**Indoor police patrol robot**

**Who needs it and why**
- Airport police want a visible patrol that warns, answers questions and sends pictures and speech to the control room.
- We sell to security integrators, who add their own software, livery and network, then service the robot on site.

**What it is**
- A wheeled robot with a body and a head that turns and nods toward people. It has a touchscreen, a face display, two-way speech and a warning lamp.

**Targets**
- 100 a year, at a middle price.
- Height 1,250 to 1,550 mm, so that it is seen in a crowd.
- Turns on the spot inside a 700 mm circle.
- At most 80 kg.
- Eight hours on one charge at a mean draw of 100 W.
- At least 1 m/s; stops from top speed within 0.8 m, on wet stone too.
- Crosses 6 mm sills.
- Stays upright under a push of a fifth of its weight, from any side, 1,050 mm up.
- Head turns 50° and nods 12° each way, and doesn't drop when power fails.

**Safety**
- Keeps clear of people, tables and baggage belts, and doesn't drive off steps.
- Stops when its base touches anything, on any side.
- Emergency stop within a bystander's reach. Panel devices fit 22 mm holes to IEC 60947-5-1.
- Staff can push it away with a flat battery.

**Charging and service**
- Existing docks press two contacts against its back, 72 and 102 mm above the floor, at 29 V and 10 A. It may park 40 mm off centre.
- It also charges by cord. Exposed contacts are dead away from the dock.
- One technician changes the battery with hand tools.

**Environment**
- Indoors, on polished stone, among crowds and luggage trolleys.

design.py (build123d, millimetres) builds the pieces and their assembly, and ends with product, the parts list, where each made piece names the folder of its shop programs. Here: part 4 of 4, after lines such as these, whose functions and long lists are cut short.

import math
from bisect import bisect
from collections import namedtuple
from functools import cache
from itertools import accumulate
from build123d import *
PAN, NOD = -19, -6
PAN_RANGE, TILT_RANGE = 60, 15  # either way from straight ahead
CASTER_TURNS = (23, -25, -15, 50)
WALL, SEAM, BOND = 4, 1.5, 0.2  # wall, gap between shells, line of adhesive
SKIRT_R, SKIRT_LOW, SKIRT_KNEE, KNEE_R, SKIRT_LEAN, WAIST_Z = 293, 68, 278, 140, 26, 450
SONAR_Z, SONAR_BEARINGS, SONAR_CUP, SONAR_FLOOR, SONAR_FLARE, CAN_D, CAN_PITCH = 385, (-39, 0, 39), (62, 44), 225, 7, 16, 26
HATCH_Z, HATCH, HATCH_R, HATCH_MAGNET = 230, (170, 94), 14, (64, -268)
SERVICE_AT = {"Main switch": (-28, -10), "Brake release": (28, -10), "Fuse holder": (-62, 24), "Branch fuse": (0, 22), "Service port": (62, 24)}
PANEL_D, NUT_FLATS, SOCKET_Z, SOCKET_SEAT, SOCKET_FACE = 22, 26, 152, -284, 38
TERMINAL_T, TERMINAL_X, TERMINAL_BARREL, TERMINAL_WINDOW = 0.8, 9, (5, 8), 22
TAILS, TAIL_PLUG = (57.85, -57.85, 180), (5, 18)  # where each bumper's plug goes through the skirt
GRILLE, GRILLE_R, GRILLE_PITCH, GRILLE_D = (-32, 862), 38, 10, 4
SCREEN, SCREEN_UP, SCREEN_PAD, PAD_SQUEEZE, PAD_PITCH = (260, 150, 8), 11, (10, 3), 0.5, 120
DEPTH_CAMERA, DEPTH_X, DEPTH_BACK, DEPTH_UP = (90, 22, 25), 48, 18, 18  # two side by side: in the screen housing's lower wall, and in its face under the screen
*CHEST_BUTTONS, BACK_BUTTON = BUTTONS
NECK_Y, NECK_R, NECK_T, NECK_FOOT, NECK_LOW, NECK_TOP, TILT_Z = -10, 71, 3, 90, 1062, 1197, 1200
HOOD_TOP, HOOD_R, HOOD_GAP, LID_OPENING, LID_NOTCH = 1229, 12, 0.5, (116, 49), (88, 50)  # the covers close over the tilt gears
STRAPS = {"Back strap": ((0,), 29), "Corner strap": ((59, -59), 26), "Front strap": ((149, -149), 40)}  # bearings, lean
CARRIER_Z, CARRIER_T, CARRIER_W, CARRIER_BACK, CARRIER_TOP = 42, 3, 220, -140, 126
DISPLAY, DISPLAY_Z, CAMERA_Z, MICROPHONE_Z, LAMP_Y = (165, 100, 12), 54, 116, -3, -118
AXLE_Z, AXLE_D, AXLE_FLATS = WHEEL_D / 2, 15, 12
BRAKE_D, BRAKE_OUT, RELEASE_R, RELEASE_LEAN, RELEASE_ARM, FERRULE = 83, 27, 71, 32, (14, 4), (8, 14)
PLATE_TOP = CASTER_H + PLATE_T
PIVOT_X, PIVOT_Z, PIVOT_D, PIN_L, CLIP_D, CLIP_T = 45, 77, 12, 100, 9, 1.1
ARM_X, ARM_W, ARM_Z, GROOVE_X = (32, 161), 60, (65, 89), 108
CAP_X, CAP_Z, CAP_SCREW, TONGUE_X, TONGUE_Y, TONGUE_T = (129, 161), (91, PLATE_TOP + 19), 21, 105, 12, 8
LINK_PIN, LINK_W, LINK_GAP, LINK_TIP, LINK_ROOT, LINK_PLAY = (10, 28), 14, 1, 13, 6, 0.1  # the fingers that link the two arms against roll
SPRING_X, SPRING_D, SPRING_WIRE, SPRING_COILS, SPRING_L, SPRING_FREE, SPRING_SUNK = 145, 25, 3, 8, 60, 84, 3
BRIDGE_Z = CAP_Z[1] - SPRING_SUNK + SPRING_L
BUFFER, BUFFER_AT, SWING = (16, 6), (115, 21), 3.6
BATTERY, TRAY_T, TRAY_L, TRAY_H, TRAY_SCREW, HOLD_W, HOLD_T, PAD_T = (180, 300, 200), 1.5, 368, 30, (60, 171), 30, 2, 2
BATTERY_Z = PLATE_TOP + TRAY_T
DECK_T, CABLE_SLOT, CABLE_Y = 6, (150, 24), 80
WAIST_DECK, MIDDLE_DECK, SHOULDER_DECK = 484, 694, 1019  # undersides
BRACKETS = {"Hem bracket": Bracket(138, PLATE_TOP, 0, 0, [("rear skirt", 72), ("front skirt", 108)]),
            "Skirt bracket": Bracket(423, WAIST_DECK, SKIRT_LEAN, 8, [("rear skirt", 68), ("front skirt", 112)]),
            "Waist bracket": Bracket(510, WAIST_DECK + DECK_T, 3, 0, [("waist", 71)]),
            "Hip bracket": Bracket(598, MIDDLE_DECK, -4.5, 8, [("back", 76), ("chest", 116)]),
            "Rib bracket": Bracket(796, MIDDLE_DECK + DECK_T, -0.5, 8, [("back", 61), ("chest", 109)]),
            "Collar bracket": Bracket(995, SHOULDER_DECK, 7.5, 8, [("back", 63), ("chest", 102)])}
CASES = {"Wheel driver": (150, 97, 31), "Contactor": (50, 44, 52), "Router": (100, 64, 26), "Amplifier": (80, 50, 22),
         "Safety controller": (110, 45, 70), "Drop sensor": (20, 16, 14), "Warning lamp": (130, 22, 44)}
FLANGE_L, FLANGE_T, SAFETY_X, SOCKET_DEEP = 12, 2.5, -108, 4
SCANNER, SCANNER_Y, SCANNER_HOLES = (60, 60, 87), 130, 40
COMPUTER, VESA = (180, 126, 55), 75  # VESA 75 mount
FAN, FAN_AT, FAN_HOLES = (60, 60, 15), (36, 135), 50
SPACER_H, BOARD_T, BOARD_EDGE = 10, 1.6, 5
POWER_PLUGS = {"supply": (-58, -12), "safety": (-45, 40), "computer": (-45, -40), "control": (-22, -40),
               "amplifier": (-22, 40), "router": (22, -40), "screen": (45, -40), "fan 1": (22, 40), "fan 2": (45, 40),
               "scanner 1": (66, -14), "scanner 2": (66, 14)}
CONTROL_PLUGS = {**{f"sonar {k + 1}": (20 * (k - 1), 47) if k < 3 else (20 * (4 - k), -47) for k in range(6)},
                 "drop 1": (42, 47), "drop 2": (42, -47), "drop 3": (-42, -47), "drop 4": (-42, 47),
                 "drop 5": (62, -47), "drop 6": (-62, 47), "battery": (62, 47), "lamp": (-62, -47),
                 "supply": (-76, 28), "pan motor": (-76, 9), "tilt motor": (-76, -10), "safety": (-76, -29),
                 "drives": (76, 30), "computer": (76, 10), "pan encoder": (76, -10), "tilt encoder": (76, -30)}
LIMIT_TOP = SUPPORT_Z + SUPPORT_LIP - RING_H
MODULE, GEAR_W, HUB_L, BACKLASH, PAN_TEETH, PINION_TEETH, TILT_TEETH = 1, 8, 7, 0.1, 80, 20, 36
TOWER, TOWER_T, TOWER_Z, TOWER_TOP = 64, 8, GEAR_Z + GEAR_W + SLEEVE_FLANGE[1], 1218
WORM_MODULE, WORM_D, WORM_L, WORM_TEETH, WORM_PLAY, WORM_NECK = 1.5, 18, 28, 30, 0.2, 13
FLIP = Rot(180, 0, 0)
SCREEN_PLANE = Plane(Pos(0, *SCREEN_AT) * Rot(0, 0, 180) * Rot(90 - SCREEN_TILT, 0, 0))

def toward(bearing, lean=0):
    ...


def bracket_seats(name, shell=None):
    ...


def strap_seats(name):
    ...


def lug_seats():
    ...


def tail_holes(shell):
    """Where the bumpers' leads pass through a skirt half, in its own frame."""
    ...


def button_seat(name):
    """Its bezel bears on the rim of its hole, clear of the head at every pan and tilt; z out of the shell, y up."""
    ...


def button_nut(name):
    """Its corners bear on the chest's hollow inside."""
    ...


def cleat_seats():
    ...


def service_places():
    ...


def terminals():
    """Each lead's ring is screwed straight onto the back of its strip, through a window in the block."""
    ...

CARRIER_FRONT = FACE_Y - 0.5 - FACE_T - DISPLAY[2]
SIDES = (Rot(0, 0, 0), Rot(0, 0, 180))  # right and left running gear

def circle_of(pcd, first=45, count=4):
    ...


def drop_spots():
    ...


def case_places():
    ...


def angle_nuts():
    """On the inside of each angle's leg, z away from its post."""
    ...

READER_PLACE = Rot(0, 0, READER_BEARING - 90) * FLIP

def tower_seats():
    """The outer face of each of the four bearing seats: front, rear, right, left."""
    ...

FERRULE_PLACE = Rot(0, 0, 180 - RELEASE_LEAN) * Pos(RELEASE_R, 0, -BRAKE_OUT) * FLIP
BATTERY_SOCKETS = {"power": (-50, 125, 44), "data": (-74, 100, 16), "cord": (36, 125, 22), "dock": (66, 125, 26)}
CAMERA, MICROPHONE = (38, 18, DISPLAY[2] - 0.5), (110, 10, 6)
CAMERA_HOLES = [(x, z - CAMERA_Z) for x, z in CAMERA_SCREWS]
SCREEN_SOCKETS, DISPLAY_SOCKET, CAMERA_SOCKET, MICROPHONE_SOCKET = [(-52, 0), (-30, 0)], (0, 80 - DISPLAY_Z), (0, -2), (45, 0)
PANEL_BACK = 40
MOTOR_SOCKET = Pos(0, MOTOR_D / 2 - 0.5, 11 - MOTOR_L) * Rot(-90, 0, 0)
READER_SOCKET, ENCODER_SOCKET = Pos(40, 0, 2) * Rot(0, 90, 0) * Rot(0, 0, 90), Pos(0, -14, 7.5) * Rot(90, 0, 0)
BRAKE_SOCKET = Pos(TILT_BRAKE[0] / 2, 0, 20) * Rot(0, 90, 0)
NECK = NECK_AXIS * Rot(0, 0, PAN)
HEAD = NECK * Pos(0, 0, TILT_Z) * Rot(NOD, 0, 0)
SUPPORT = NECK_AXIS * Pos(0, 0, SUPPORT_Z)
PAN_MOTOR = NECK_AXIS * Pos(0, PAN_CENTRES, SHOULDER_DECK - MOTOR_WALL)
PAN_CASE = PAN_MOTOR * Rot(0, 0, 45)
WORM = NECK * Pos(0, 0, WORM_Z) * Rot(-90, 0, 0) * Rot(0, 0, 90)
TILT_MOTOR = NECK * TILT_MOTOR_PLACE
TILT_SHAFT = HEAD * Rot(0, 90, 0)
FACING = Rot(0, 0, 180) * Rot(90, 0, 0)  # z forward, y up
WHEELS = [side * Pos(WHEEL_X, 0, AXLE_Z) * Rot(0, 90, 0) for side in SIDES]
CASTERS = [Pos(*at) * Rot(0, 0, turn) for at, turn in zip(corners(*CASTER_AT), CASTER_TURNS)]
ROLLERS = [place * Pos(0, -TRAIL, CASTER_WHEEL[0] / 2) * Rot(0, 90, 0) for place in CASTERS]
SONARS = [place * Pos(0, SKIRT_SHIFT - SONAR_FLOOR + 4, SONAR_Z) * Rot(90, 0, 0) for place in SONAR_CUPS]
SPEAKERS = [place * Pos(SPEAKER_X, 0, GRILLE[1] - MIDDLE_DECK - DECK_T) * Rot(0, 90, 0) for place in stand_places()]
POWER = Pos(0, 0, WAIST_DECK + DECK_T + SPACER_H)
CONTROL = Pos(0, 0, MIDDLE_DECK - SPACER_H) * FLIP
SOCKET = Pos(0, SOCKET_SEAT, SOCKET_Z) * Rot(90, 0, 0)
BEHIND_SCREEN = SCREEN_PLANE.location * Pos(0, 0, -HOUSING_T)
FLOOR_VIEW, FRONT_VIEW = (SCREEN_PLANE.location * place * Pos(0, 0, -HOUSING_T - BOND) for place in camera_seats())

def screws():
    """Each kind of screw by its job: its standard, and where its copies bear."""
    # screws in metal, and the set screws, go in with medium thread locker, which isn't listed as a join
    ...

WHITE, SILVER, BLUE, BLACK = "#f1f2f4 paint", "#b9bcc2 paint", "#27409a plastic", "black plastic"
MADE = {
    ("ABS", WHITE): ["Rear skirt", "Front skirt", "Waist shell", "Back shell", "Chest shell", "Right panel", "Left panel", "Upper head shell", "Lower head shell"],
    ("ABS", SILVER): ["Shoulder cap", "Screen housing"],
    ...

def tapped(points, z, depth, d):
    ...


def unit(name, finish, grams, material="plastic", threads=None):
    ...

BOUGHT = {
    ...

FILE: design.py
    "Head camera": unit("camera module, USB 5 V 1 W", BLACK, 20, threads=tapped(CAMERA_HOLES, -CAMERA[2], 6, 3)),
    "Microphone array": unit("linear array of four microphones, USB 5 V 0.5 W", "green", 12)}


def copies(name, *numbers):
    """Copies 1 to n, or first to last."""
    return [f"{name}-{k}" for k in range(numbers[0] if len(numbers) > 1 else 1, numbers[-1] + 1)]


def ones(*names):
    return [f"{name}-1" for name in names]


def every(*names):
    return [copy for name in names for copy in copies(name, len(screws()[name][1]))]


def xyz(v):
    return [round(c, 4) for c in v]


def axis_of(place):
    return xyz(Plane(place).z_dir)


def put(names, way, travel):
    return {"put": [names] if isinstance(names, str) else list(names), "from": xyz(Vector(*way).normalized()), "travel": travel}


def group(name, first, *steps):
    return {"group": name, "steps": [{"put": [first] if isinstance(first, str) else first}, *steps]}


def along(name, places, travel, first=1, way=1):
    """Copies that go in along their own z, those of one direction in one step."""
    ways = {}
    for k, place in enumerate(places):
        ways.setdefault(tuple(way * c + 0.0 for c in axis_of(place)), []).append(f"{name}-{first + k}")
    return [put(names, direction, travel) for direction, names in ways.items()]


def tighten(name, first=1, last=None):
    standard, places = screws()[name]
    return along(name, places[first - 1:last], float(standard.rpartition("x")[2]) + 3, first)


def hinge(name, on, moves, place, axis=None, **more):
    return {"name": name, "type": "hinge", "on": on, "moves": moves, "at": xyz(place.position), "axis": axis or axis_of(place), **more}


def build_order():
    UP, DOWN, BACK, FRONT = (0, 0, 1), (0, 0, -1), (0, -1, 0), (0, 1, 0)
    head_up, head_front, head_right = (xyz(Plane(HEAD * turn).z_dir) for turn in (Rot(0, 0, 0), FACING, Rot(0, 90, 0)))
    neck_front, minus = axis_of(WORM), lambda way: [-c for c in way]
    steps, nut = [], 1
    for name in BRACKETS:
        for k, spot in enumerate(bracket_seats(name), 1):
            steps.append(group(f"{name} {k}", f"{name}-{k}", put(f"Bracket nut-{nut}", minus(axis_of(spot.tab)), 4)))
            nut += 1
    brackets = lambda name, way: [put([f"@{name} {k + 1}" for k in range(len(bracket_seats(name)))], way, 20), *tighten(f"{name} screw")]
    unit_on = lambda name, way: [put(copies(name, len(case_places()[name])), way, 20), *tighten(f"{name} screw")]
    board_on = lambda name, way, first: [put(copies("Board spacer", first, first + 5), way, 8), put(f"{name}-1", way, 10), *tighten("Board screw", first, first + 5)]

    # running gear
    for k, side in ((1, 1), (2, -1)):
        steps += [group(f"arm {k}", f"Swing arm-{k}", put(f"Pivot bush-{2 * k - 1}", (0, side, 0), 18), put(f"Pivot bush-{2 * k}", (0, -side, 0), 18),
                        put(f"Link pin-{k}", (0, side, 0), 18)),
                  group(f"hub {k}", [f"Hub stator-{k}", f"Hub rotor-{k}", f"Tyre-{k}"]),
                  group(f"bridge {k}", f"Spring bridge-{k}", put(f"Spring spigot-{k}", DOWN, 12), *tighten("Spigot screw", k, k))]
    steps += [group(f"caster {k}", [f"Caster {part}-{k}" for part in ("stem", "fork", "wheel")]) for k in range(1, 5)]
    steps += [{"put": ["Base plate-1"]}, put(["Buffer-1", "Buffer-3"], DOWN, 10), put(["Buffer-2", "Buffer-4"], UP, 10),
              put([f"@caster {k}" for k in range(1, 5)], DOWN, 30), put(copies("Caster nut", 4), UP, 20),
              put([*copies("Post pin", 4), *copies("Bar pin", 2)], UP, 20), put(copies("Pivot bar", 2), DOWN, 20), *tighten("Bar screw"),
              group("arms", "@arm 1", put("@arm 2", (-1, 0, 0), 30)), put("@arms", DOWN, 40), put(copies("Pivot pin", 2), FRONT, 105), put(copies("Pin clip", 4), DOWN, 20),
              put(["@hub 1", "@hub 2"], UP, 120), put(copies("Axle cap", 2), UP, 40), *tighten("Axle screw"), put(copies("Wheel spring", 2), UP, 20),
              put(["@bridge 1", "@bridge 2"], UP, 90), *tighten("Bridge screw")]
    # frame; the battery slides in from the front once it stands
    steps += [put("Battery tray-1", UP, 20), *tighten("Tray screw", 1, 2), put("Strap keeper-1", UP, 12), *unit_on("Drop sensor", UP), *brackets("Hem bracket", UP),
              group("service box", "Service box-1", put(copies("Hatch magnet", 3, 4), BACK, 6), put(ones(*SERVICE_AT), BACK, 70), put(copies("Panel nut", 5), FRONT, 45)),
              put("@service box", UP, 20), *tighten("Service box screw"), put(copies("Post", 4), UP, 20), *tighten("Post screw", 1, 4)]
    steps += [group(f"angle {k}", f"Deck angle-{k}", put(copies("Angle nut", 2 * k - 1, 2 * k), axis_of(angle_nuts()[2 * k - 1]), 4)) for k in range(1, 9)]
    angles = lambda first: [put([f"@angle {k}" for k in range(first, first + 4)], DOWN, 10), *tighten("Deck screw", first, first + 3)]
    steps += [group("waist deck", "Waist deck-1", *angles(1), put(copies("Cable collar", 2), UP, 10), put(copies("Laser scanner", 2), UP, 20), *tighten("Scanner screw"),
                    *unit_on("Wheel driver", DOWN), *unit_on("Contactor", DOWN), *unit_on("Safety controller", UP),
                    *board_on("Power board", UP, 1), *brackets("Skirt bracket", DOWN), *brackets("Waist bracket", UP)),
              group("middle deck", "Middle deck-1", *angles(5), put(copies("Cable collar", 3, 4), UP, 10), put("Computer-1", UP, 20), *tighten("Computer screw"),
                    *board_on("Control board", DOWN, 7), *unit_on("Amplifier", DOWN),
                    *unit_on("Router", UP), put(copies("Fan", 2), UP, 20), *tighten("Fan screw"), *brackets("Hip bracket", DOWN), *brackets("Rib bracket", UP),
                    *(step for k in (1, 2) for step in (group(f"speaker {k}", f"Speaker stand-{k}", put(f"Speaker-{k}", axis_of(SPEAKERS[k - 1]), 10), *tighten("Speaker screw", 2 * k - 1, 2 * k)),
                                                       put(f"@speaker {k}", UP, 20))), *tighten("Stand screw"))]
    for first, deck, name in ((1, WAIST_DECK, "waist deck"), (9, MIDDLE_DECK, "middle deck")):
        steps += [put(f"@{name}", UP, SHOULDER_DECK - deck + 110), *tighten("Angle screw", first, first + 7)]
    steps += [group("battery", "Battery-1", put("Battery pad-1", UP, 10), put("Battery strap-1", UP, 210)), put("@battery", FRONT, 470), *tighten("Tray screw", 3, 3)]
    # neck
    bearing = lambda kind, k: [f"{kind} bearing outer-{k}", f"{kind} bearing inner-{k}"]
    steps += [group("pan drive", "Neck support-1", put(copies("Stop pin", 2), DOWN, 16), put("Pan encoder head-1", DOWN, 10), *tighten("Reader screw"),
                    put(bearing("Pan", 1), UP, 30), put("Bearing spacer-1", UP, 25), put("Inner spacer-1", UP, 25), put(bearing("Pan", 2), UP, 10), put("Bearing retainer-1", UP, 10), *tighten("Retainer screw")),
              group("pan motor", ones("Pan motor", "Pan motor shaft"), put("Pan pinion-1", UP, 20), *tighten("Set screw", 1, 1)),
              group("sleeve", "Neck sleeve-1", put("Pan gear-1", DOWN, 60), put("Neck tower-1", UP, 10), *tighten("Gear screw"), put(copies("Tilt stop pin", 2), head_right, 12)),
              group("limit", "Limit plate-1", put("Pan encoder ring-1", UP, 5), put("Neck bushing-1", DOWN, 10)),
              *(group(f"lug {k}", f"Shoulder lug-{k}", put(f"Lug insert-{k}", axis_of(spot.tab), 8)) for k, spot in enumerate(lug_seats(), 1)),
              group("neck", "Shoulder deck-1", *brackets("Collar bracket", DOWN), put([f"@lug {k}" for k in range(1, 5)], UP, 10), *tighten("Lug screw"),
                    put("@pan drive", DOWN, 30), *tighten("Support screw"), put("@sleeve", UP, 60), put("Sleeve ring-1", DOWN, 20), put("@limit", DOWN, 15), *tighten("Limit screw"),
                    put("@pan motor", DOWN, 55), *tighten("Pan motor screw"),
                    put(ones("Tilt motor", "Tilt motor shaft"), minus(neck_front), 90), *tighten("Tilt motor screw"),
                    put("Worm-1", neck_front, 85), put(bearing("Tilt", 1), neck_front, 30), put(bearing("Tilt", 2), minus(neck_front), 25),
                    put("Bearing shim-1", neck_front, 22), put("Bearing shim-2", minus(neck_front), 20), put("Bearing cover-1", neck_front, 22), put(ones("Tilt brake", "Tilt brake hub"), minus(neck_front), 20), *tighten("Cover screw", 1, 4),
                    put("Tilt gear-1", neck_front, 18), *tighten("Set screw", 2, 2), put("Tilt gear-2", neck_front, 18), *tighten("Set screw", 3, 3),
                    put("Worm wheel-1", UP, 50), put("Tilt shaft-1", head_right, 95), put("Cross pin-1", head_up, 30),
                    put(bearing("Tilt", 3), head_right, 35), put(bearing("Tilt", 4), minus(head_right), 35),
                    put("Bearing shim-3", head_right, 28), put("Bearing shim-4", minus(head_right), 28), put("Bearing cover-2", head_right, 28),
                    put(ones("Tilt encoder", "Tilt encoder hub"), minus(head_right), 28), *tighten("Cover screw", 5, 8),
                    put("Head yoke-1", head_right, 14), put("Head yoke-2", minus(head_right), 14), put(copies("Cross pin", 2, 3), head_front, 28)),
              put("@neck", UP, 100), *tighten("Post screw", 5, 8)]
    # shells
    sonars = lambda first: [step for k in range(first, first + 3) for way in [minus(axis_of(SONARS[k - 1]))] for step in (put(f"Sonar cup-{k}", way, 40), put(f"Sonar-{k}", way, 15))]
    steps += [group("hatch", "Hatch-1", put(copies("Hatch magnet", 2), FRONT, 6)),
              group("rear skirt", "Rear skirt-1", *sonars(1), put("Contact block-1", FRONT, 25), put(copies("Charging strip", 2), BACK, 20),
                    *tighten("Contact screw"), put(copies("Ring terminal", 2), FRONT, 10), *tighten("Terminal screw"), put(ones("Charging socket", "Socket cap"), BACK, 45), put("Panel nut-6", FRONT, 30),
                    *(put(f"Rear bumper-{k + 1}", toward(TAILS[k]), 25) for k in range(2))),
              group("front skirt", "Front skirt-1", *sonars(4), put("Front bumper-1", FRONT, 300)),
              group("waist", "Waist shell-1", put("Rear window-1", FRONT, 20)),
              group("screen", "Screen housing-1", put(["Touchscreen-1", "Depth camera-2"], -SCREEN_PLANE.z_dir, 120),
                    {"put": ["Depth camera-1"], "path": [xyz(-Plane(FLOOR_VIEW).z_dir * 2), xyz(-SCREEN_PLANE.z_dir * 120)]}),
              *(group(f"cleat {k}", f"{hand} cleat-1", *(put(f"Cleat insert-{n}", axis_of(SCREEN_PLANE.location * cleat_seats()[n - 1]), 8) for n in (k, k + 2)),
                      put(copies("Screen pad", 2 * k - 1, 2 * k), SCREEN_PLANE.z_dir, 6))
                for k, hand in ((1, "Left"), (2, "Right"))),
              group("chest", "Chest shell-1", put("Front window-1", BACK, 20), put(["@cleat 1", "@cleat 2"], FRONT, 60), put("@screen", SCREEN_PLANE.z_dir, 110),
                    *tighten("Screen shell screw"),
                    *(step for k, name in enumerate(CHEST_BUTTONS, 7) for step in (put(name, axis_of(button_seat(name)), 45), put(f"Panel nut-{k}", axis_of(button_nut(name)), 40)))),
              group("back", "Back shell-1", put(BACK_BUTTON, axis_of(button_seat(BACK_BUTTON)), 45), put("Panel nut-10", axis_of(button_nut(BACK_BUTTON)), 40),
                    *(put(f"{name}-1", (side, 0, 0), 40) for hand, side in (("Right", 1), ("Left", -1)) for name in (f"{hand} rim", f"{hand} panel"))),
              put("@rear skirt", BACK, 300), *tighten("Rear skirt shell screw"), put("@front skirt", FRONT, 300), *tighten("Front skirt shell screw"), put("@hatch", BACK, 20),
              put("@waist", BACK, 220), *tighten("Waist shell screw"), put("@chest", FRONT, 220), *tighten("Chest shell screw"), put("@back", BACK, 320), *tighten("Back shell screw"),
              put("Shoulder cap-1", UP, 240), *tighten("Shoulder shell screw"), put("Rear neck cover-1", minus(neck_front), 80),
              put("Front neck cover-1", neck_front, 80), *along("Neck screw", screws()["Neck screw"][1], 50)]
    # head
    straps = [(name, k + 1, spot) for name in STRAPS for k, spot in enumerate(strap_seats(name))]
    steps += [*(group(f"strap {n}", f"{name}-{k}", put(f"Strap insert-{n}", axis_of(HEAD * spot.tab), 8)) for n, (name, k, spot) in enumerate(straps, 1)),
              *(group(f"rib {k}", f"{hand} head rib-1", put(copies("Rib insert", 2 * k - 1, 2 * k), head_up, 8)) for k, hand in ((1, "Right"), (2, "Left"))),
              group("carrier", "Head carrier-1", put(copies("Lamp nut", 2), minus(head_up), 4), put(ones("Face display", "Head camera"), head_front, 10), *tighten("Display screw"),
                    put("Warning lamp-1", head_up, 10), *tighten("Warning lamp screw"),
                    group("face", "Face frame-1", put(copies("Frame insert", 4), minus(head_front), 8), put("Face glass-1", head_front, 10), put("Microphone array-1", minus(head_front), 15)),
                    put("@face", head_front, 15), *tighten("Frame screw")),
              group("chin", "Lower head shell-1", put(["@rib 1", "@rib 2"], head_up, 120), put("Visor-1", head_front, 30),
                    put("Ear ring-1", minus(head_right), 25), put("Ear ring-2", head_right, 25), put("Ear-1", head_right, 15), put("Ear-2", minus(head_right), 15),
                    put("@carrier", head_up, 110), *tighten("Carrier screw")),
              group("crown", "Upper head shell-1", put([f"@strap {n}" for n in range(1, 6)], minus(head_up), 80)),
              put("@chin", head_up, 120), *tighten("Yoke screw"), put("@crown", head_up, 150), *tighten("Head shell screw")]
    return steps


def build_joins():
    pairs = lambda these, those, how: [[a, b, how] for a, b in zip(these, those)]
    to = lambda these, that, how: [[a, that, how] for a in these]
    brackets = [copy for name in BRACKETS for copy in copies(name, len(bracket_seats(name)))]
    straps = [copy for name, (bearings, _) in STRAPS.items() for copy in copies(name, len(bearings))]
    return [
        *pairs(copies("Bracket nut", len(brackets)), brackets, "press"), *to(copies("Lamp nut", 2), "Head carrier-1", "press"),
        *pairs(copies("Angle nut", 16), [f"Deck angle-{k // 2 + 1}" for k in range(16)], "press"), *to([*copies("Post pin", 4), *copies("Bar pin", 2)], "Base plate-1", "press"),
        # the knurled inserts are melted in with a hot iron, not pressed cold
        *pairs(copies("Strap insert", 5), straps, "press"), *pairs(copies("Rib insert", 4), 2 * ["Right head rib-1"] + 2 * ["Left head rib-1"], "press"),
        *pairs(copies("Lug insert", 4), copies("Shoulder lug", 4), "press"), *pairs(copies("Cleat insert", 4), 2 * ones("Left cleat", "Right cleat"), "press"),
        *to(copies("Frame insert", 4), "Face frame-1", "press"), *pairs(copies("Screen pad", 4), 2 * ["Left cleat-1"] + 2 * ["Right cleat-1"], "glue"),
        *pairs(copies("Cable collar", 4), 2 * ["Waist deck-1"] + 2 * ["Middle deck-1"], "glue"), ["Neck bushing-1", "Limit plate-1", "snap"],
        *pairs(copies("Pivot bush", 4), [f"Swing arm-{k // 2 + 1}" for k in range(4)], "press"), *pairs(copies("Link pin", 2), copies("Swing arm", 2), "press"),
        *pairs(copies("Pin clip", 4), [f"Pivot pin-{k // 2 + 1}" for k in range(4)], "snap"),
        *to(copies("Buffer", 4), "Base plate-1", "glue"), ["Battery pad-1", "Battery-1", "glue"],
        *pairs(copies("Sonar cup", 6), 3 * ["Rear skirt-1"] + 3 * ["Front skirt-1"], "glue"), *pairs(copies("Sonar", 6), copies("Sonar cup", 6), "glue"),
        *to([*copies("Rear bumper", 2), "Contact block-1"], "Rear skirt-1", "glue"), ["Front bumper-1", "Front skirt-1", "glue"],
        *pairs(copies("Hatch magnet", 4), 2 * ["Hatch-1"] + 2 * ["Service box-1"], "glue"),
        ["Rear window-1", "Waist shell-1", "glue"], *to(ones("Front window", "Right cleat", "Left cleat"), "Chest shell-1", "glue"), *to(["Touchscreen-1", *copies("Depth camera", 2)], "Screen housing-1", "glue"),
        *to(ones("Right rim", "Left rim"), "Back shell-1", "glue"), *pairs(ones("Right panel", "Left panel"), ones("Right rim", "Left rim"), "glue"),
        # the tower's seats are tight; the other bearing seats are transition fits at nominal size, with the rings held between shoulders
        *to([*copies("Stop pin", 2), *copies("Pan bearing outer", 2)], "Neck support-1", "press"), *to(copies("Pan bearing inner", 2), "Neck sleeve-1", "press"),
        ["Pan encoder ring-1", "Limit plate-1", "glue"], *to([*copies("Tilt bearing outer", 4), *copies("Tilt stop pin", 2)], "Neck tower-1", "press"),
        *pairs(copies("Tilt bearing inner", 4), 2 * ["Worm-1"] + 2 * ["Tilt shaft-1"], "press"), ["Tilt encoder hub-1", "Tilt shaft-1", "glue"], ["Tilt brake hub-1", "Worm-1", "glue"],
        *to(copies("Cross pin", 3), "Tilt shaft-1", "press"), *pairs(copies("Cross pin", 3), ["Worm wheel-1", *copies("Head yoke", 2)], "press"),
        *to([*ones("Right head rib", "Left head rib", "Visor"), *copies("Ear ring", 2)], "Lower head shell-1", "glue"), *pairs(copies("Ear", 2), copies("Ear ring", 2), "glue"),
        *to(straps, "Upper head shell-1", "glue"), *to(ones("Face frame", "Microphone array"), "Face glass-1", "glue")]


On = namedtuple("On", "body at")
RED, DARK, GREY = "#c0281e plastic", "black rubber", "grey plastic"


def cable(d, finish, *points):
    """A cable along straights, its corners rounded to five diameters where there is room. Bare points lie on the base."""
    points = [p if isinstance(p, On) else On("base", Vector(p)) for p in points]
    legs = [b.at - a.at for a, b in zip(points, points[1:])]
    ways = [leg.normalized() for leg in legs]
    halves = [0, *(math.tan(math.radians(u.get_angle(v)) / 2) for u, v in zip(ways, ways[1:])), 0]
    through = [(points[0].body, points[0].at, ways[0])]
    for k, (body, corner) in enumerate(points[1:-1], 1):
        u, v = ways[k - 1], ways[k]
        if halves[k] < 0.01:
            through.append((body, corner, u))
            continue
        r = min(5 * d, *((legs[i].length - 1) / (halves[i] + halves[i + 1]) for i in (k - 1, k)))
        back = r * halves[k]
        middle = [(body, corner + (v - u).normalized() * (math.hypot(r, back) - r), (u + v).normalized())] if halves[k] > 0.3 else []
        through += [(body, corner - u * back, u), *middle, (body, corner + v * back, v)]
    through.append((points[-1].body, points[-1].at, ways[-1]))
    return {"d": d, "finish": finish, "through": [[body, [round(c, 2) for c in at], xyz(way)] for body, at, way in through]}


def point(place, *at):
    return (place * Pos(*at)).position


def rise(x, y, low, high):
    return (x, y, low), (x, y, high)


def plug(place, plugs, name, z):
    """Straight out of a board's plug, to a height."""
    at = point(place, *plugs[name], BOARD_T + 2)
    return at, (at.X, at.Y, z)

# Rails
#   25.6 V, 40 A: battery -> 40 A fuse -> main switch -> contactor -> wheel driver (2 x 15 A peak). A resistor across the contactor keeps the driver's capacitors charged.
#   29 V, 10 A: the dock's strips and the socket each feed a charge port of their own, behind its own diode, so that neither the battery nor the other inlet makes them live.
#   24 V, 5.5 A: main switch -> 10 A branch fuse -> power board, 7 A fuse -> computer (1.5 A), control board with the neck's drivers and brake and the lamp (1.6 A), amplifier (1 A),
#     12 V converter (1 A), safety controller with the contactor's coil and the wheel driver's logic (0.4 A).
#   12 V, 1.9 A of 3 A: step-down converter on the power board -> scanners, touchscreen, router, fans. Only this rail has Micro-Fit plugs, so its leads fit no socket of another voltage.
#   On the control board: 5 V, 0.3 A -> encoders and 3.3 V regulator; 3.3 V, 0.25 A -> sonars, drop sensors, controller. USB 5 V, 1.7 A: computer -> cameras, face display, microphones.
# Drivers and inputs
#   Hub motors, their brakes, Hall sensors and encoders: wheel driver, one cable each through the hollow axle; commands by CAN from the control board.
#     The driver brakes with 5 N m a wheel at most, as the brakes do: 0.70 m from 1.2 m/s with 0.2 s of delay, on wet stone too. One depth camera sees the floor to 1.35 m ahead
#     of the bumper; the other sees from 660 up to 1580 at that stopping distance, and the first all below. Backward, or with no floor in view, the robot keeps to 0.3 m/s
#     and stops in 43 mm with 0.05 s of delay, within the 54 to 71 by which the drop sensors lead the casters.
#     For 200 mm after a reversal, a turn on the spot, switching on or the brake release it keeps to 0.15 m/s and stops in 15 mm, within the 21 by which they lead casters that haven't swung round.
#   Pan and tilt motors: one DRV8871 each on the control board, limited to 0.5 A and 0.7 A; their encoders, the sonars and drop sensors: a plug each on that board.
#     The tilt brake opens only while the tilt motor runs, on the neck drivers' supply; two more cores in that motor's cable feed it, and a short lead goes on from the motor's plug.
#     There, CAN and USB have JST ZH plugs, sensors and lamp PH, motors, supply and safety lines XH, so that a lead fits only sockets of its own pin-out.
#   Battery: its BMS reports charge, current and the voltage at each charge port to the control board by CAN, which confirms contact and charging on the dock.
#   Safety controller: the three stop buttons' two channels, in series from button to button, the three bumpers with their end resistors, the brake release's switch, the charging socket's pilot contact
#     and the control board's watchdog pulses. Any of them, or a broken lead, opens both outputs: one drops the contactor, the other the wheel driver's safe torque off
#     and the neck drivers' supply; either closes the wheels' brakes. They close again only if the contactor's mirror contact shows that it had opened, and then
#     - after switching on, a stop button, the brake release, lost pulses or a broken lead: when the reset switch, on its own two-core lead, is turned and let go;
#     - after a bumper or the charging cord: also on the control board's RESTART, once the cause has been gone for 2 s, in which lamp and voice warn;
#     - with a bumper still pressed: on its BACKOFF, which mutes that end's bumpers for 2 s at 0.1 m/s, once for each touch or turn of the key. All other inputs stay live,
#       and the FRONT or REAR output, which also runs to the wheel driver's limit inputs, bars travel toward the pressed end.
#     The control board sends WATCHDOG, RESTART and BACKOFF at 24 V through level shifters, and reads STATE, FRONT and REAR through opto-couplers.
#   Brake release: a quarter turn behind the hatch pulls both brakes open by Bowden cables, with no power.
#   Fans and scanners: 12 V plugs on the power board. Scanners, cameras, screens, microphones, router, amplifier and service port: the computer's sockets.
# Each cable is tied to the collars of the decks that it passes, and the skirts' leads hang slack enough to be unplugged; ties and the cables' own plugs are left out
def build_cables():
    power = lambda name, z: plug(POWER, POWER_PLUGS, name, z)
    control = lambda name, z: plug(CONTROL, CONTROL_PLUGS, name, z)
    neck = lambda *at: On("neck", point(NECK, *at))
    head = lambda *at: On("head", point(HEAD, *at))
    into = lambda place, out, x=0, y=0: (point(place, x, y, out), point(place, x, y, 1 - SOCKET_DEEP))  # a sunk socket, from so far out
    rear_of = lambda place, out, x=0, y=0: into(place * Pos(x, y, -PANEL_BACK) * FLIP, out)
    back = lambda name, out, x=0, y=0: rear_of(service_places()[name], out, x, y)
    inner, outer = CABLE_Y - 6, CABLE_Y + 6  # the two rows in each deck's slots
    driver, contactor = WAIST_DECK - CASES["Wheel driver"][2] - 1, WAIST_DECK - CASES["Contactor"][2] - 1
    computer, router = MIDDLE_DECK + DECK_T + COMPUTER[2] + 1, MIDDLE_DECK + DECK_T + CASES["Router"][2] + 1
    amplifier, scanner = MIDDLE_DECK - CASES["Amplifier"][2] - 1, WAIST_DECK + DECK_T + 25

    def battery(name, z, dx=0):
        x, y, _ = BATTERY_SOCKETS[name]
        return rise(x + dx, y, BATTERY_Z + BATTERY[2] + 1, z)

    def safety(y, z, row=1):
        return rise(SAFETY_X + 10 * row, y, WAIST_DECK + DECK_T + CASES["Safety controller"][2] + 1, z)

    # battery circuit
    cables = [cable(5, RED, *battery("power", 338, -15), (-65, -170, 338), *back("Fuse holder", 40, -3, 2.5)),
              cable(5, RED, *back("Fuse holder", 20, 3, -2.5)[::-1], *back("Main switch", 20, -3.5, -2.5)),
              cable(5, RED, *back("Main switch", 20, 3.5, -2.5)[::-1], *back("Branch fuse", 20, 3, -2.5)),
              cable(5, RED, *back("Main switch", 48, 0, 3)[::-1], (-28, -162, 372), *rise(108, -14, 372, contactor)),
              cable(5, RED, *rise(108, 12, contactor, 390), *rise(14, -30, 390, driver)),
              cable(5, DARK, *battery("power", 350, 15), *rise(-14, -30, 350, driver)),
              cable(3.5, RED, *back("Branch fuse", 34, -3, 2.5)[::-1], (-14, -176, 352), *rise(-48, -inner, 362, 548), *[Vector(p) + (0, 2.5, 0) for p in power("supply", 548)[::-1]]),
              cable(3.5, DARK, *battery("power", 348), *rise(-58, -inner, 348, 535), *[Vector(p) - (0, 2.5, 0) for p in power("supply", 535)[::-1]]),
              cable(6, DARK, *rear_of(SOCKET, 50, 3)[::-1], *rise(44, -162, SOCKET_Z, 338), *battery("cord", 338)[::-1])]
    for place, finish, dx in zip(terminals(), (DARK, RED), (6, -6)):
        (x, y, z), lane = point(place, TERMINAL_X, 0, TERMINAL_BARREL[1]), BATTERY_SOCKETS["dock"][0] + dx
        cables.append(cable(3.5, finish, (x, y, z), (x, -252, z), *rise(46 + dx, -252, z, 130 - dx), (46 + dx, -188, 130 - dx), *rise(lane + 18, -162, 135, 332), *battery("dock", 332, dx)[::-1]))
    for hand, side, place in zip(("right", "left"), (1, -1), WHEELS):
        arm = lambda *at: On(f"{hand} arm", Vector(*at))
        cables.append(cable(6, DARK, *(arm(side * x, 0, AXLE_Z) for x in (CAP_X[0] + 6, GROOVE_X + 1)), (side * (GROOVE_X + 1), 0, 170),
                            (side * 125, -45, 260), (side * 105, -50, 358), *rise(side * 55, -30, 412, driver)))
        # the brake's Bowden cable
        x, y, z = point(place * FERRULE_PLACE, 0, 0, FERRULE[1])
        cables.append(cable(5, DARK, arm(x, y, z), arm(side * 112, y, z), (side * 112, y, 212), (side * 142, -85, 212), (side * 142, -176, 200 + 17 * (side > 0)),
                            *([] if side > 0 else [(-10, -176, 200)]), *back("Brake release", 34, side * 3.5, -3)))

    # from the safety controller
    cables += [cable(4, DARK, *safety(4, 580), *power("safety", 580)[::-1]),
               cable(4, GREY, *safety(14, 620), *control("safety", 650)[::-1]),
               cable(4, DARK, *safety(20, 600, -1), *rise(-54, inner, 620, 790), (-90, 60, 940), *rear_of(button_seat("Stop button-1"), 30, 0, -3)),
               cable(4, DARK, *rear_of(button_seat("Stop button-1"), 30, 0, 3)[::-1], (-88, 84, 955), (88, 84, 955), *rear_of(button_seat("Stop button-2"), 30, 0, 3)),
               cable(4, DARK, *rear_of(button_seat("Stop button-2"), 30, 0, -3)[::-1], *rear_of(button_seat("Stop button-3"), 30)),
               cable(3, DARK, *safety(36, 612, -1), *rise(-45, inner, 628, 775), (-92, 56, 870), *rear_of(button_seat("Reset switch-1"), 30)),
               cable(3.5, DARK, *safety(24, 598), *rise(-16, inner, 598, 400), (120, 34, 400), *rise(132, 0, 400, contactor)),
               cable(3.5, GREY, *safety(34, 575), *rise(-30, inner, 575, 425), *rise(-30, 30, 425, driver)),
               cable(3, DARK, *safety(-14, 604), *rise(-22, -inner, 604, 420), *rise(22, -162, 400, 245), *back("Brake release", 26, 0, 3.5)),
               cable(3, DARK, *safety(-24, 596), *rise(-34, -inner, 596, 400), *rise(-8, -160, 385, SOCKET_Z), *rear_of(SOCKET, 50, -3.5))]
    tails = [*tail_holes("rear skirt"), SIDES[1] * tail_holes("front skirt")[0]]
    for place, (y, x, row), over in zip(tails, ((-34, -8, -inner), (-44, -62, -outer), (44, 6, inner)), ((150, -70, 385), (-150, -60, 395), (-24, 178, 340))):
        foot = point(place, 0, 0, -45)
        cables.append(cable(3, DARK, *safety(y, 582), *rise(x, row, 582, 412), over, (foot.X, foot.Y, 290), foot, point(place, 0, 0, BOND - TAIL_PLUG[1])))

    # from the power board
    cables += [cable(4, DARK, *power("control", 570), *control("supply", 630)[::-1]),
               cable(4, DARK, *power("computer", 545), *rise(-52, -outer, 575, 795), *rise(-60, -50, 795, computer)),
               cable(3, DARK, *power("router", 550), (-10, -48, 580), *rise(-10, -inner, 620, 770), *rise(-10, -117, 770, router)),
               cable(3, DARK, *power("amplifier", 550), (22, -40, 570), *rise(10, -123, 620, amplifier)),
               cable(3, DARK, *power("screen", 560), *rise(52, inner, 630, 790), *into(BEHIND_SCREEN * Pos(SCREEN_SOCKETS[0][0], SCREEN_UP, -SCREEN[2]) * FLIP, 90)),
               cable(3, DARK, *power("scanner 1", 535), (72, -70, 535), *((x, -SCANNER_Y, scanner - 7) for x in (72, SCANNER[0] / 2 + 1))),
               cable(3, DARK, *power("scanner 2", 545), (-72, 60, 545), *((x, SCANNER_Y, scanner - 7) for x in (-72, -SCANNER[0] / 2 - 1)))]
    for k, x in ((1, -FAN_AT[0]), (2, FAN_AT[0])):
        cables.append(cable(2.5, DARK, *power(f"fan {k}", 555), *rise(x, inner, 650, 713), (x, FAN_AT[1] - FAN[0] / 2, 713)))

    # from the control board, down to the skirt
    def down(name, z, end=None):
        (x, y, _) = control(name, 0)[1]
        return *control(name, 630), *rise(x, math.copysign(outer, end or y), 580, z)

    for k, place in enumerate(SONARS, 1):
        behind = point(place, 0, 0, -28)
        x, y = (math.copysign(74, behind.X) if abs(behind.X) > 1 else math.copysign(22, behind.Y)), math.copysign(186, behind.Y)
        cables.append(cable(3, GREY, *down(f"sonar {k}", SONAR_Z), *rise(x, y, SONAR_Z - 8, 295), (behind.X, behind.Y, 295), behind, point(place, 0, 0, -3)))
    for k, (x, y) in enumerate(drop_spots(), 1):
        way = [(0.85 * x, 0.85 * y, 330)] if k < 5 else [(0.75 * x, 70, 385), (0.9 * x, 0.85 * y, 320)]
        cables.append(cable(3, GREY, *down(f"drop {k}", 400, y), *way, *rise(x, y, 240, PLATE_TOP + CASES["Drop sensor"][2] + 1)))
    cables += [cable(3.5, GREY, *control("drives", 640), *rise(58, inner, 560, 410), *rise(0, 30, 410, driver)),
               cable(3, GREY, *down("battery", 360), (0, 60, 360), *battery("data", 360)[::-1]),
               cable(3.5, GREY, *control("computer", 650), *rise(63, -inner, 650, 795), *rise(74, -50, 795, computer)),
               cable(3, DARK, *control("pan motor", 655), *rise(-63, -inner, 655, 830), point(PAN_CASE * MOTOR_SOCKET, 0, 60, 24), *into(PAN_CASE * MOTOR_SOCKET, 24)),
               cable(3, GREY, *control("pan encoder", 655), *rise(64, inner, 655, 900), *into(SUPPORT * READER_PLACE * READER_SOCKET, 30))]

    # from the computer
    rear = lambda x, z: rise(x, -50, computer, z)
    front = lambda x, z: rise(x, 50, computer, z)
    cables += [cable(4, GREY, *rear(31, 800), *rise(31, -outer, 800, 392), (62, -176, 345), *back("Service port", 34)),
               cable(4, GREY, *rear(10, 785), *rise(10, -117, 785, router)),
               cable(3, DARK, *rear(-31, 795), *rise(-31, -outer, 795, 640), *rise(-12, -123, 640, amplifier)),
               cable(4, GREY, *rear(52, 800), *rise(52, -outer, 800, 540), (64, -104, scanner + 7), *((x, -SCANNER_Y, scanner + 7) for x in (64, SCANNER[0] / 2 + 1))),
               cable(4, GREY, *front(-70, 782), *rise(-54, outer, 782, 540), (-64, 104, scanner + 7), *((x, SCANNER_Y, scanner + 7) for x in (-64, -SCANNER[0] / 2 - 1))),
               cable(5, DARK, *front(30, 840), *into(BEHIND_SCREEN * Pos(SCREEN_SOCKETS[1][0], SCREEN_UP, -SCREEN[2]) * FLIP, 90)),
               cable(4, DARK, *front(18, 790), point(FLOOR_VIEW, 0, -70, -DEPTH_CAMERA[2] - 25), *into(FLOOR_VIEW * Pos(0, 0, -DEPTH_CAMERA[2]) * FLIP, 25)),
               cable(4, DARK, *front(-30, 790), *into(FRONT_VIEW * Pos(0, 0, -DEPTH_CAMERA[2]) * FLIP, 60))]
    for side, place in zip((1, -1), SPEAKERS):
        cables.append(cable(3, DARK, *rise(side * 28, -123, amplifier, 648), *rise(side * 42, -inner, 648, GRILLE[1]), *into(place * FLIP, 40)))

    # up the neck: six lanes in the sleeve, with a free length below it for the pan and a bow above for the tilt
    lanes = circle_of(15, 0, 6)
    notch = (TOWER + LID_NOTCH[0]) / 4
    on = lambda body, points: [On(body, at) for at in points]

    def sleeve(k, z):
        return point(NECK, *lanes[k], 880), neck(*lanes[k], LIMIT_TOP - 20), neck(*lanes[k], z)

    def to_head(k, z, x, y):
        return *sleeve(k, z), neck(0.35 * x, -46, z + 6), neck(x, y, z + 32), neck(x, y, TILT_Z + 4), head(0.8 * x, y - 24, 22), head(0.55 * x, y - 14, CARRIER_Z + 10)

    behind_face = lambda x, z, y=CARRIER_FRONT: (head(x, 120, z), head(x, y + SOCKET_DEEP - 1, z))
    cables += [cable(3, DARK, *control("tilt motor", 645), *rise(-63, CABLE_Y, 645, 820), *sleeve(4, 1074), *on("neck", into(TILT_MOTOR * MOTOR_SOCKET, 36, -1.8))),
               cable(2.5, DARK, *on("neck", into(TILT_MOTOR * MOTOR_SOCKET, 17, 2)[::-1]), neck(24, -54, 1098), *on("neck", into(NECK * tower_seats()[1] * BRAKE_SOCKET, 16))),
               cable(3, GREY, *control("tilt encoder", 645), *rise(40, outer, 645, 805), *sleeve(3, 1100), neck(-14, -40, 1100), neck(-24, -40, 1122), neck(-28, -38, 1150), neck(-39, -34, 1160),
                     *on("neck", into(NECK * tower_seats()[3] * ENCODER_SOCKET, 22))),
               cable(3, DARK, *control("lamp", 662), *rise(-44, outer, 662, 820), *to_head(2, 1092, -notch, -46), head(-12, -62, 120), head(0, LAMP_Y, 120),
                     head(0, LAMP_Y, CARRIER_Z + CARRIER_T + CASES["Warning lamp"][2] + 1)),
               cable(3.5, DARK, *front(-18, 800), *to_head(5, 1076, notch, -39), head(24, -52, 80), *behind_face(0, 80)),
               cable(3.5, DARK, *front(-6, 800), *to_head(0, 1088, notch, -46), head(14, -60, CAMERA_Z - 2), *behind_face(0, CAMERA_Z - 2)),
               cable(3.5, DARK, *front(6, 800), *to_head(1, 1082, -notch, -39), head(-26, -54, 72), head(-MICROPHONE_SOCKET[0], 95, 72), head(-MICROPHONE_SOCKET[0], 95, MICROPHONE_Z),
                     behind_face(-MICROPHONE_SOCKET[0], MICROPHONE_Z, CARRIER_FRONT + DISPLAY[2] - MICROPHONE[2])[1])]
    return cables


if __name__ == "__main__":
    HANDS = (("right", 1, 1), ("left", 2, -1))
    product = {
        "name": "Indoor police patrol robot",
        "yearly": 100,
        "pieces": {**{name: {"folder": name.lower().replace(" ", "_"), "material": material, "finish": finish} for (material, finish), names in MADE.items() for name in names},
                   **BOUGHT, **{name: {"bought": standard, **({"finish": "blackened steel"} if "shell" in name or name == "Neck screw" else {})} for name, (standard, _) in screws().items()}},
        "bodies": {
            "base": ["Base plate-1"],
            **{f"{hand} arm": [f"Swing arm-{k}", f"Hub stator-{k}", f"Axle cap-{k}", f"Link pin-{k}", *copies("Pivot bush", 2 * k - 1, 2 * k), *copies("Axle screw", 2 * k - 1, 2 * k)] for hand, k, _ in HANDS},
            **{f"{hand} wheel": [f"Hub rotor-{k}", f"Tyre-{k}"] for hand, k, _ in HANDS},
            **{f"caster {part} {k}": [f"Caster {part}-{k}"] for part in ("fork", "wheel") for k in range(1, 5)},
            "hatch": ["Hatch-1", *copies("Hatch magnet", 2)],
            "pan pinion": ones("Pan motor shaft", "Pan pinion", "Set screw"),
            "neck": [*ones("Neck sleeve", "Pan gear", "Inner spacer", "Sleeve ring", "Pan encoder ring", "Limit plate", "Neck bushing", "Neck tower", "Tilt motor", "Tilt encoder"), *copies("Pan bearing inner", 2),
                     *copies("Tilt bearing outer", 4), *copies("Bearing shim", 4), *copies("Bearing cover", 2), "Tilt brake-1", *copies("Tilt stop pin", 2), *ones("Rear neck cover", "Front neck cover"),
                     *every("Gear screw", "Limit screw", "Tilt motor screw", "Cover screw", "Neck screw")],
            "tilt pinion": ["Tilt motor shaft-1", "Tilt gear-1", "Set screw-2"],
            "worm": ["Worm-1", "Tilt gear-2", "Set screw-3", "Tilt brake hub-1", *copies("Tilt bearing inner", 2)],
            "head": [*ones("Tilt shaft", "Worm wheel", "Tilt encoder hub", "Head carrier", "Warning lamp", "Face display", "Head camera", "Microphone array", "Face glass", "Face frame", "Lower head shell",
                           "Upper head shell", "Visor", "Back strap", "Right head rib", "Left head rib"), *copies("Tilt bearing inner", 3, 4), *copies("Cross pin", 3), *copies("Rib insert", 4),
                     *copies("Lamp nut", 2), *copies("Strap insert", 5), *copies("Frame insert", 4), *(copy for name in ("Head yoke", "Ear ring", "Ear", "Corner strap", "Front strap") for copy in copies(name, 2)),
                     *every("Yoke screw", "Carrier screw", "Display screw", "Frame screw", "Warning lamp screw", "Head shell screw")]},
        "joins": build_joins(),
        "joints": [
            *(hinge(f"{hand} suspension", "base", f"{hand} arm", Pos(side * PIVOT_X, 0, PIVOT_Z), [0, -side, 0], range=[-SWING, SWING]) for hand, _, side in HANDS),
            *(hinge(f"{hand} wheel", f"{hand} arm", f"{hand} wheel", WHEELS[k - 1], [-1, 0, 0]) for hand, k, _ in HANDS),
            *(hinge(f"caster swivel {k}", "base", f"caster fork {k}", place * Pos(0, 0, 90)) for k, place in enumerate(CASTERS, 1)),
            *(hinge(f"caster wheel {k}", f"caster fork {k}", f"caster wheel {k}", place) for k, place in enumerate(ROLLERS, 1)),
            {"name": "hatch", "type": "slide", "on": "base", "moves": "hatch", "at": [0, -SKIRT_R, HATCH_Z], "axis": [0, -1, 0], "range": [0, 250], "loose": True,
             "holds_by": ["Hatch magnet-1", "Hatch magnet-3"]},  # the second pair of magnets, at the other end, holds as much
            hinge("pan", "base", "neck", NECK * Pos(0, 0, SHOULDER_DECK), range=[-PAN_RANGE - PAN, PAN_RANGE - PAN]),
            hinge("pan pinion", "base", "pan pinion", PAN_MOTOR),
            hinge("tilt", "neck", "head", TILT_SHAFT, range=[-TILT_RANGE - NOD, TILT_RANGE - NOD]),
            hinge("worm", "neck", "worm", WORM), hinge("tilt pinion", "neck", "tilt pinion", TILT_MOTOR)],
        "stops": [stop for hand, k, _ in HANDS for stop in ({"joint": f"{hand} suspension", "at": SWING, "between": [f"Swing arm-{k}", f"Buffer-{2 * k - 1}"]},
                                                             {"joint": f"{hand} suspension", "at": -SWING, "between": [f"Axle cap-{k}", f"Buffer-{2 * k}"]})],
        "couples": [{"follows": "pan pinion", "drive": "pan", "ratio": -PAN_TEETH / PINION_TEETH, "between": ones("Pan pinion", "Pan gear")},
                    {"follows": "worm", "drive": "tilt", "ratio": -WORM_TEETH, "between": ones("Worm", "Worm wheel")},
                    {"follows": "tilt pinion", "drive": "worm", "ratio": -1, "between": copies("Tilt gear", 2)}],
        # through the link a push from the side bears on the far tyre at once: 113 N at the shoulder heel the robot by one degree
        "loops": [{"between": ["left arm", "right arm"], "type": "slot", "at": [0, (ARM_W - LINK_W) / 2, PIVOT_Z], "axis": [0, 1, 0], "along": [1, 0, 0]}],
        "springs": [{"copy": f"Wheel spring-{k}", "from": ["base", [side * SPRING_X, 0, BRIDGE_Z]], "to": [f"{hand} arm", [side * SPRING_X, 0, BRIDGE_Z - SPRING_L]]} for hand, k, side in HANDS],
        "rolls": {"along": [0, 1, 0], "wheels": [*([f"{hand} wheel", f"Tyre-{k}"] for hand, k, _ in HANDS), *([f"caster wheel {k}", f"Caster wheel-{k}"] for k in range(1, 5))]},
        # 760 deg/s on 180 mm wheels is 1.2 m/s; pan 4000 rpm / 100 / 4; tilt 4000 rpm / 24 / 30, and a brake holds its worm; the drivers' current limits set the neck's peaks
        "drives": [*({"joint": f"{hand} wheel", "by": [f"Hub stator-{k}", f"Hub rotor-{k}"], "rated": 4, "peak": 10, "speed": 760, "brake": True} for hand, k, _ in HANDS),
                   {"joint": "pan", "by": ones("Pan motor", "Pan motor shaft"), "rated": 1.5, "peak": 4, "speed": 60, "brake": False},
                   {"joint": "tilt", "by": ones("Tilt motor", "Tilt motor shaft"), "rated": 3, "peak": 6, "speed": 30, "brake": True}],
        "cables": build_cables(),
        "order": build_order(),
        "show": [{"move": {"roll": 500, "pan": -PAN, "tilt": -NOD, **{f"caster swivel {k}": -turn for k, turn in enumerate(CASTER_TURNS, 1)}}, "seconds": 1.5},
                 {"move": {"pan": PAN_RANGE - PAN, "tilt": 18}, "seconds": 1.5},
                 {"move": {"pan": -PAN_RANGE - PAN, "tilt": -8}, "seconds": 2}, {"light": True, "seconds": 0.5}, {"move": {"roll": 0, "pan": 0, "tilt": 0}, "seconds": 1.5}],
        "spec": {"size": [600, 590, 1400], "grams": 70000, "volts": 25.6, "watts": 100, "run_hours": 8}}
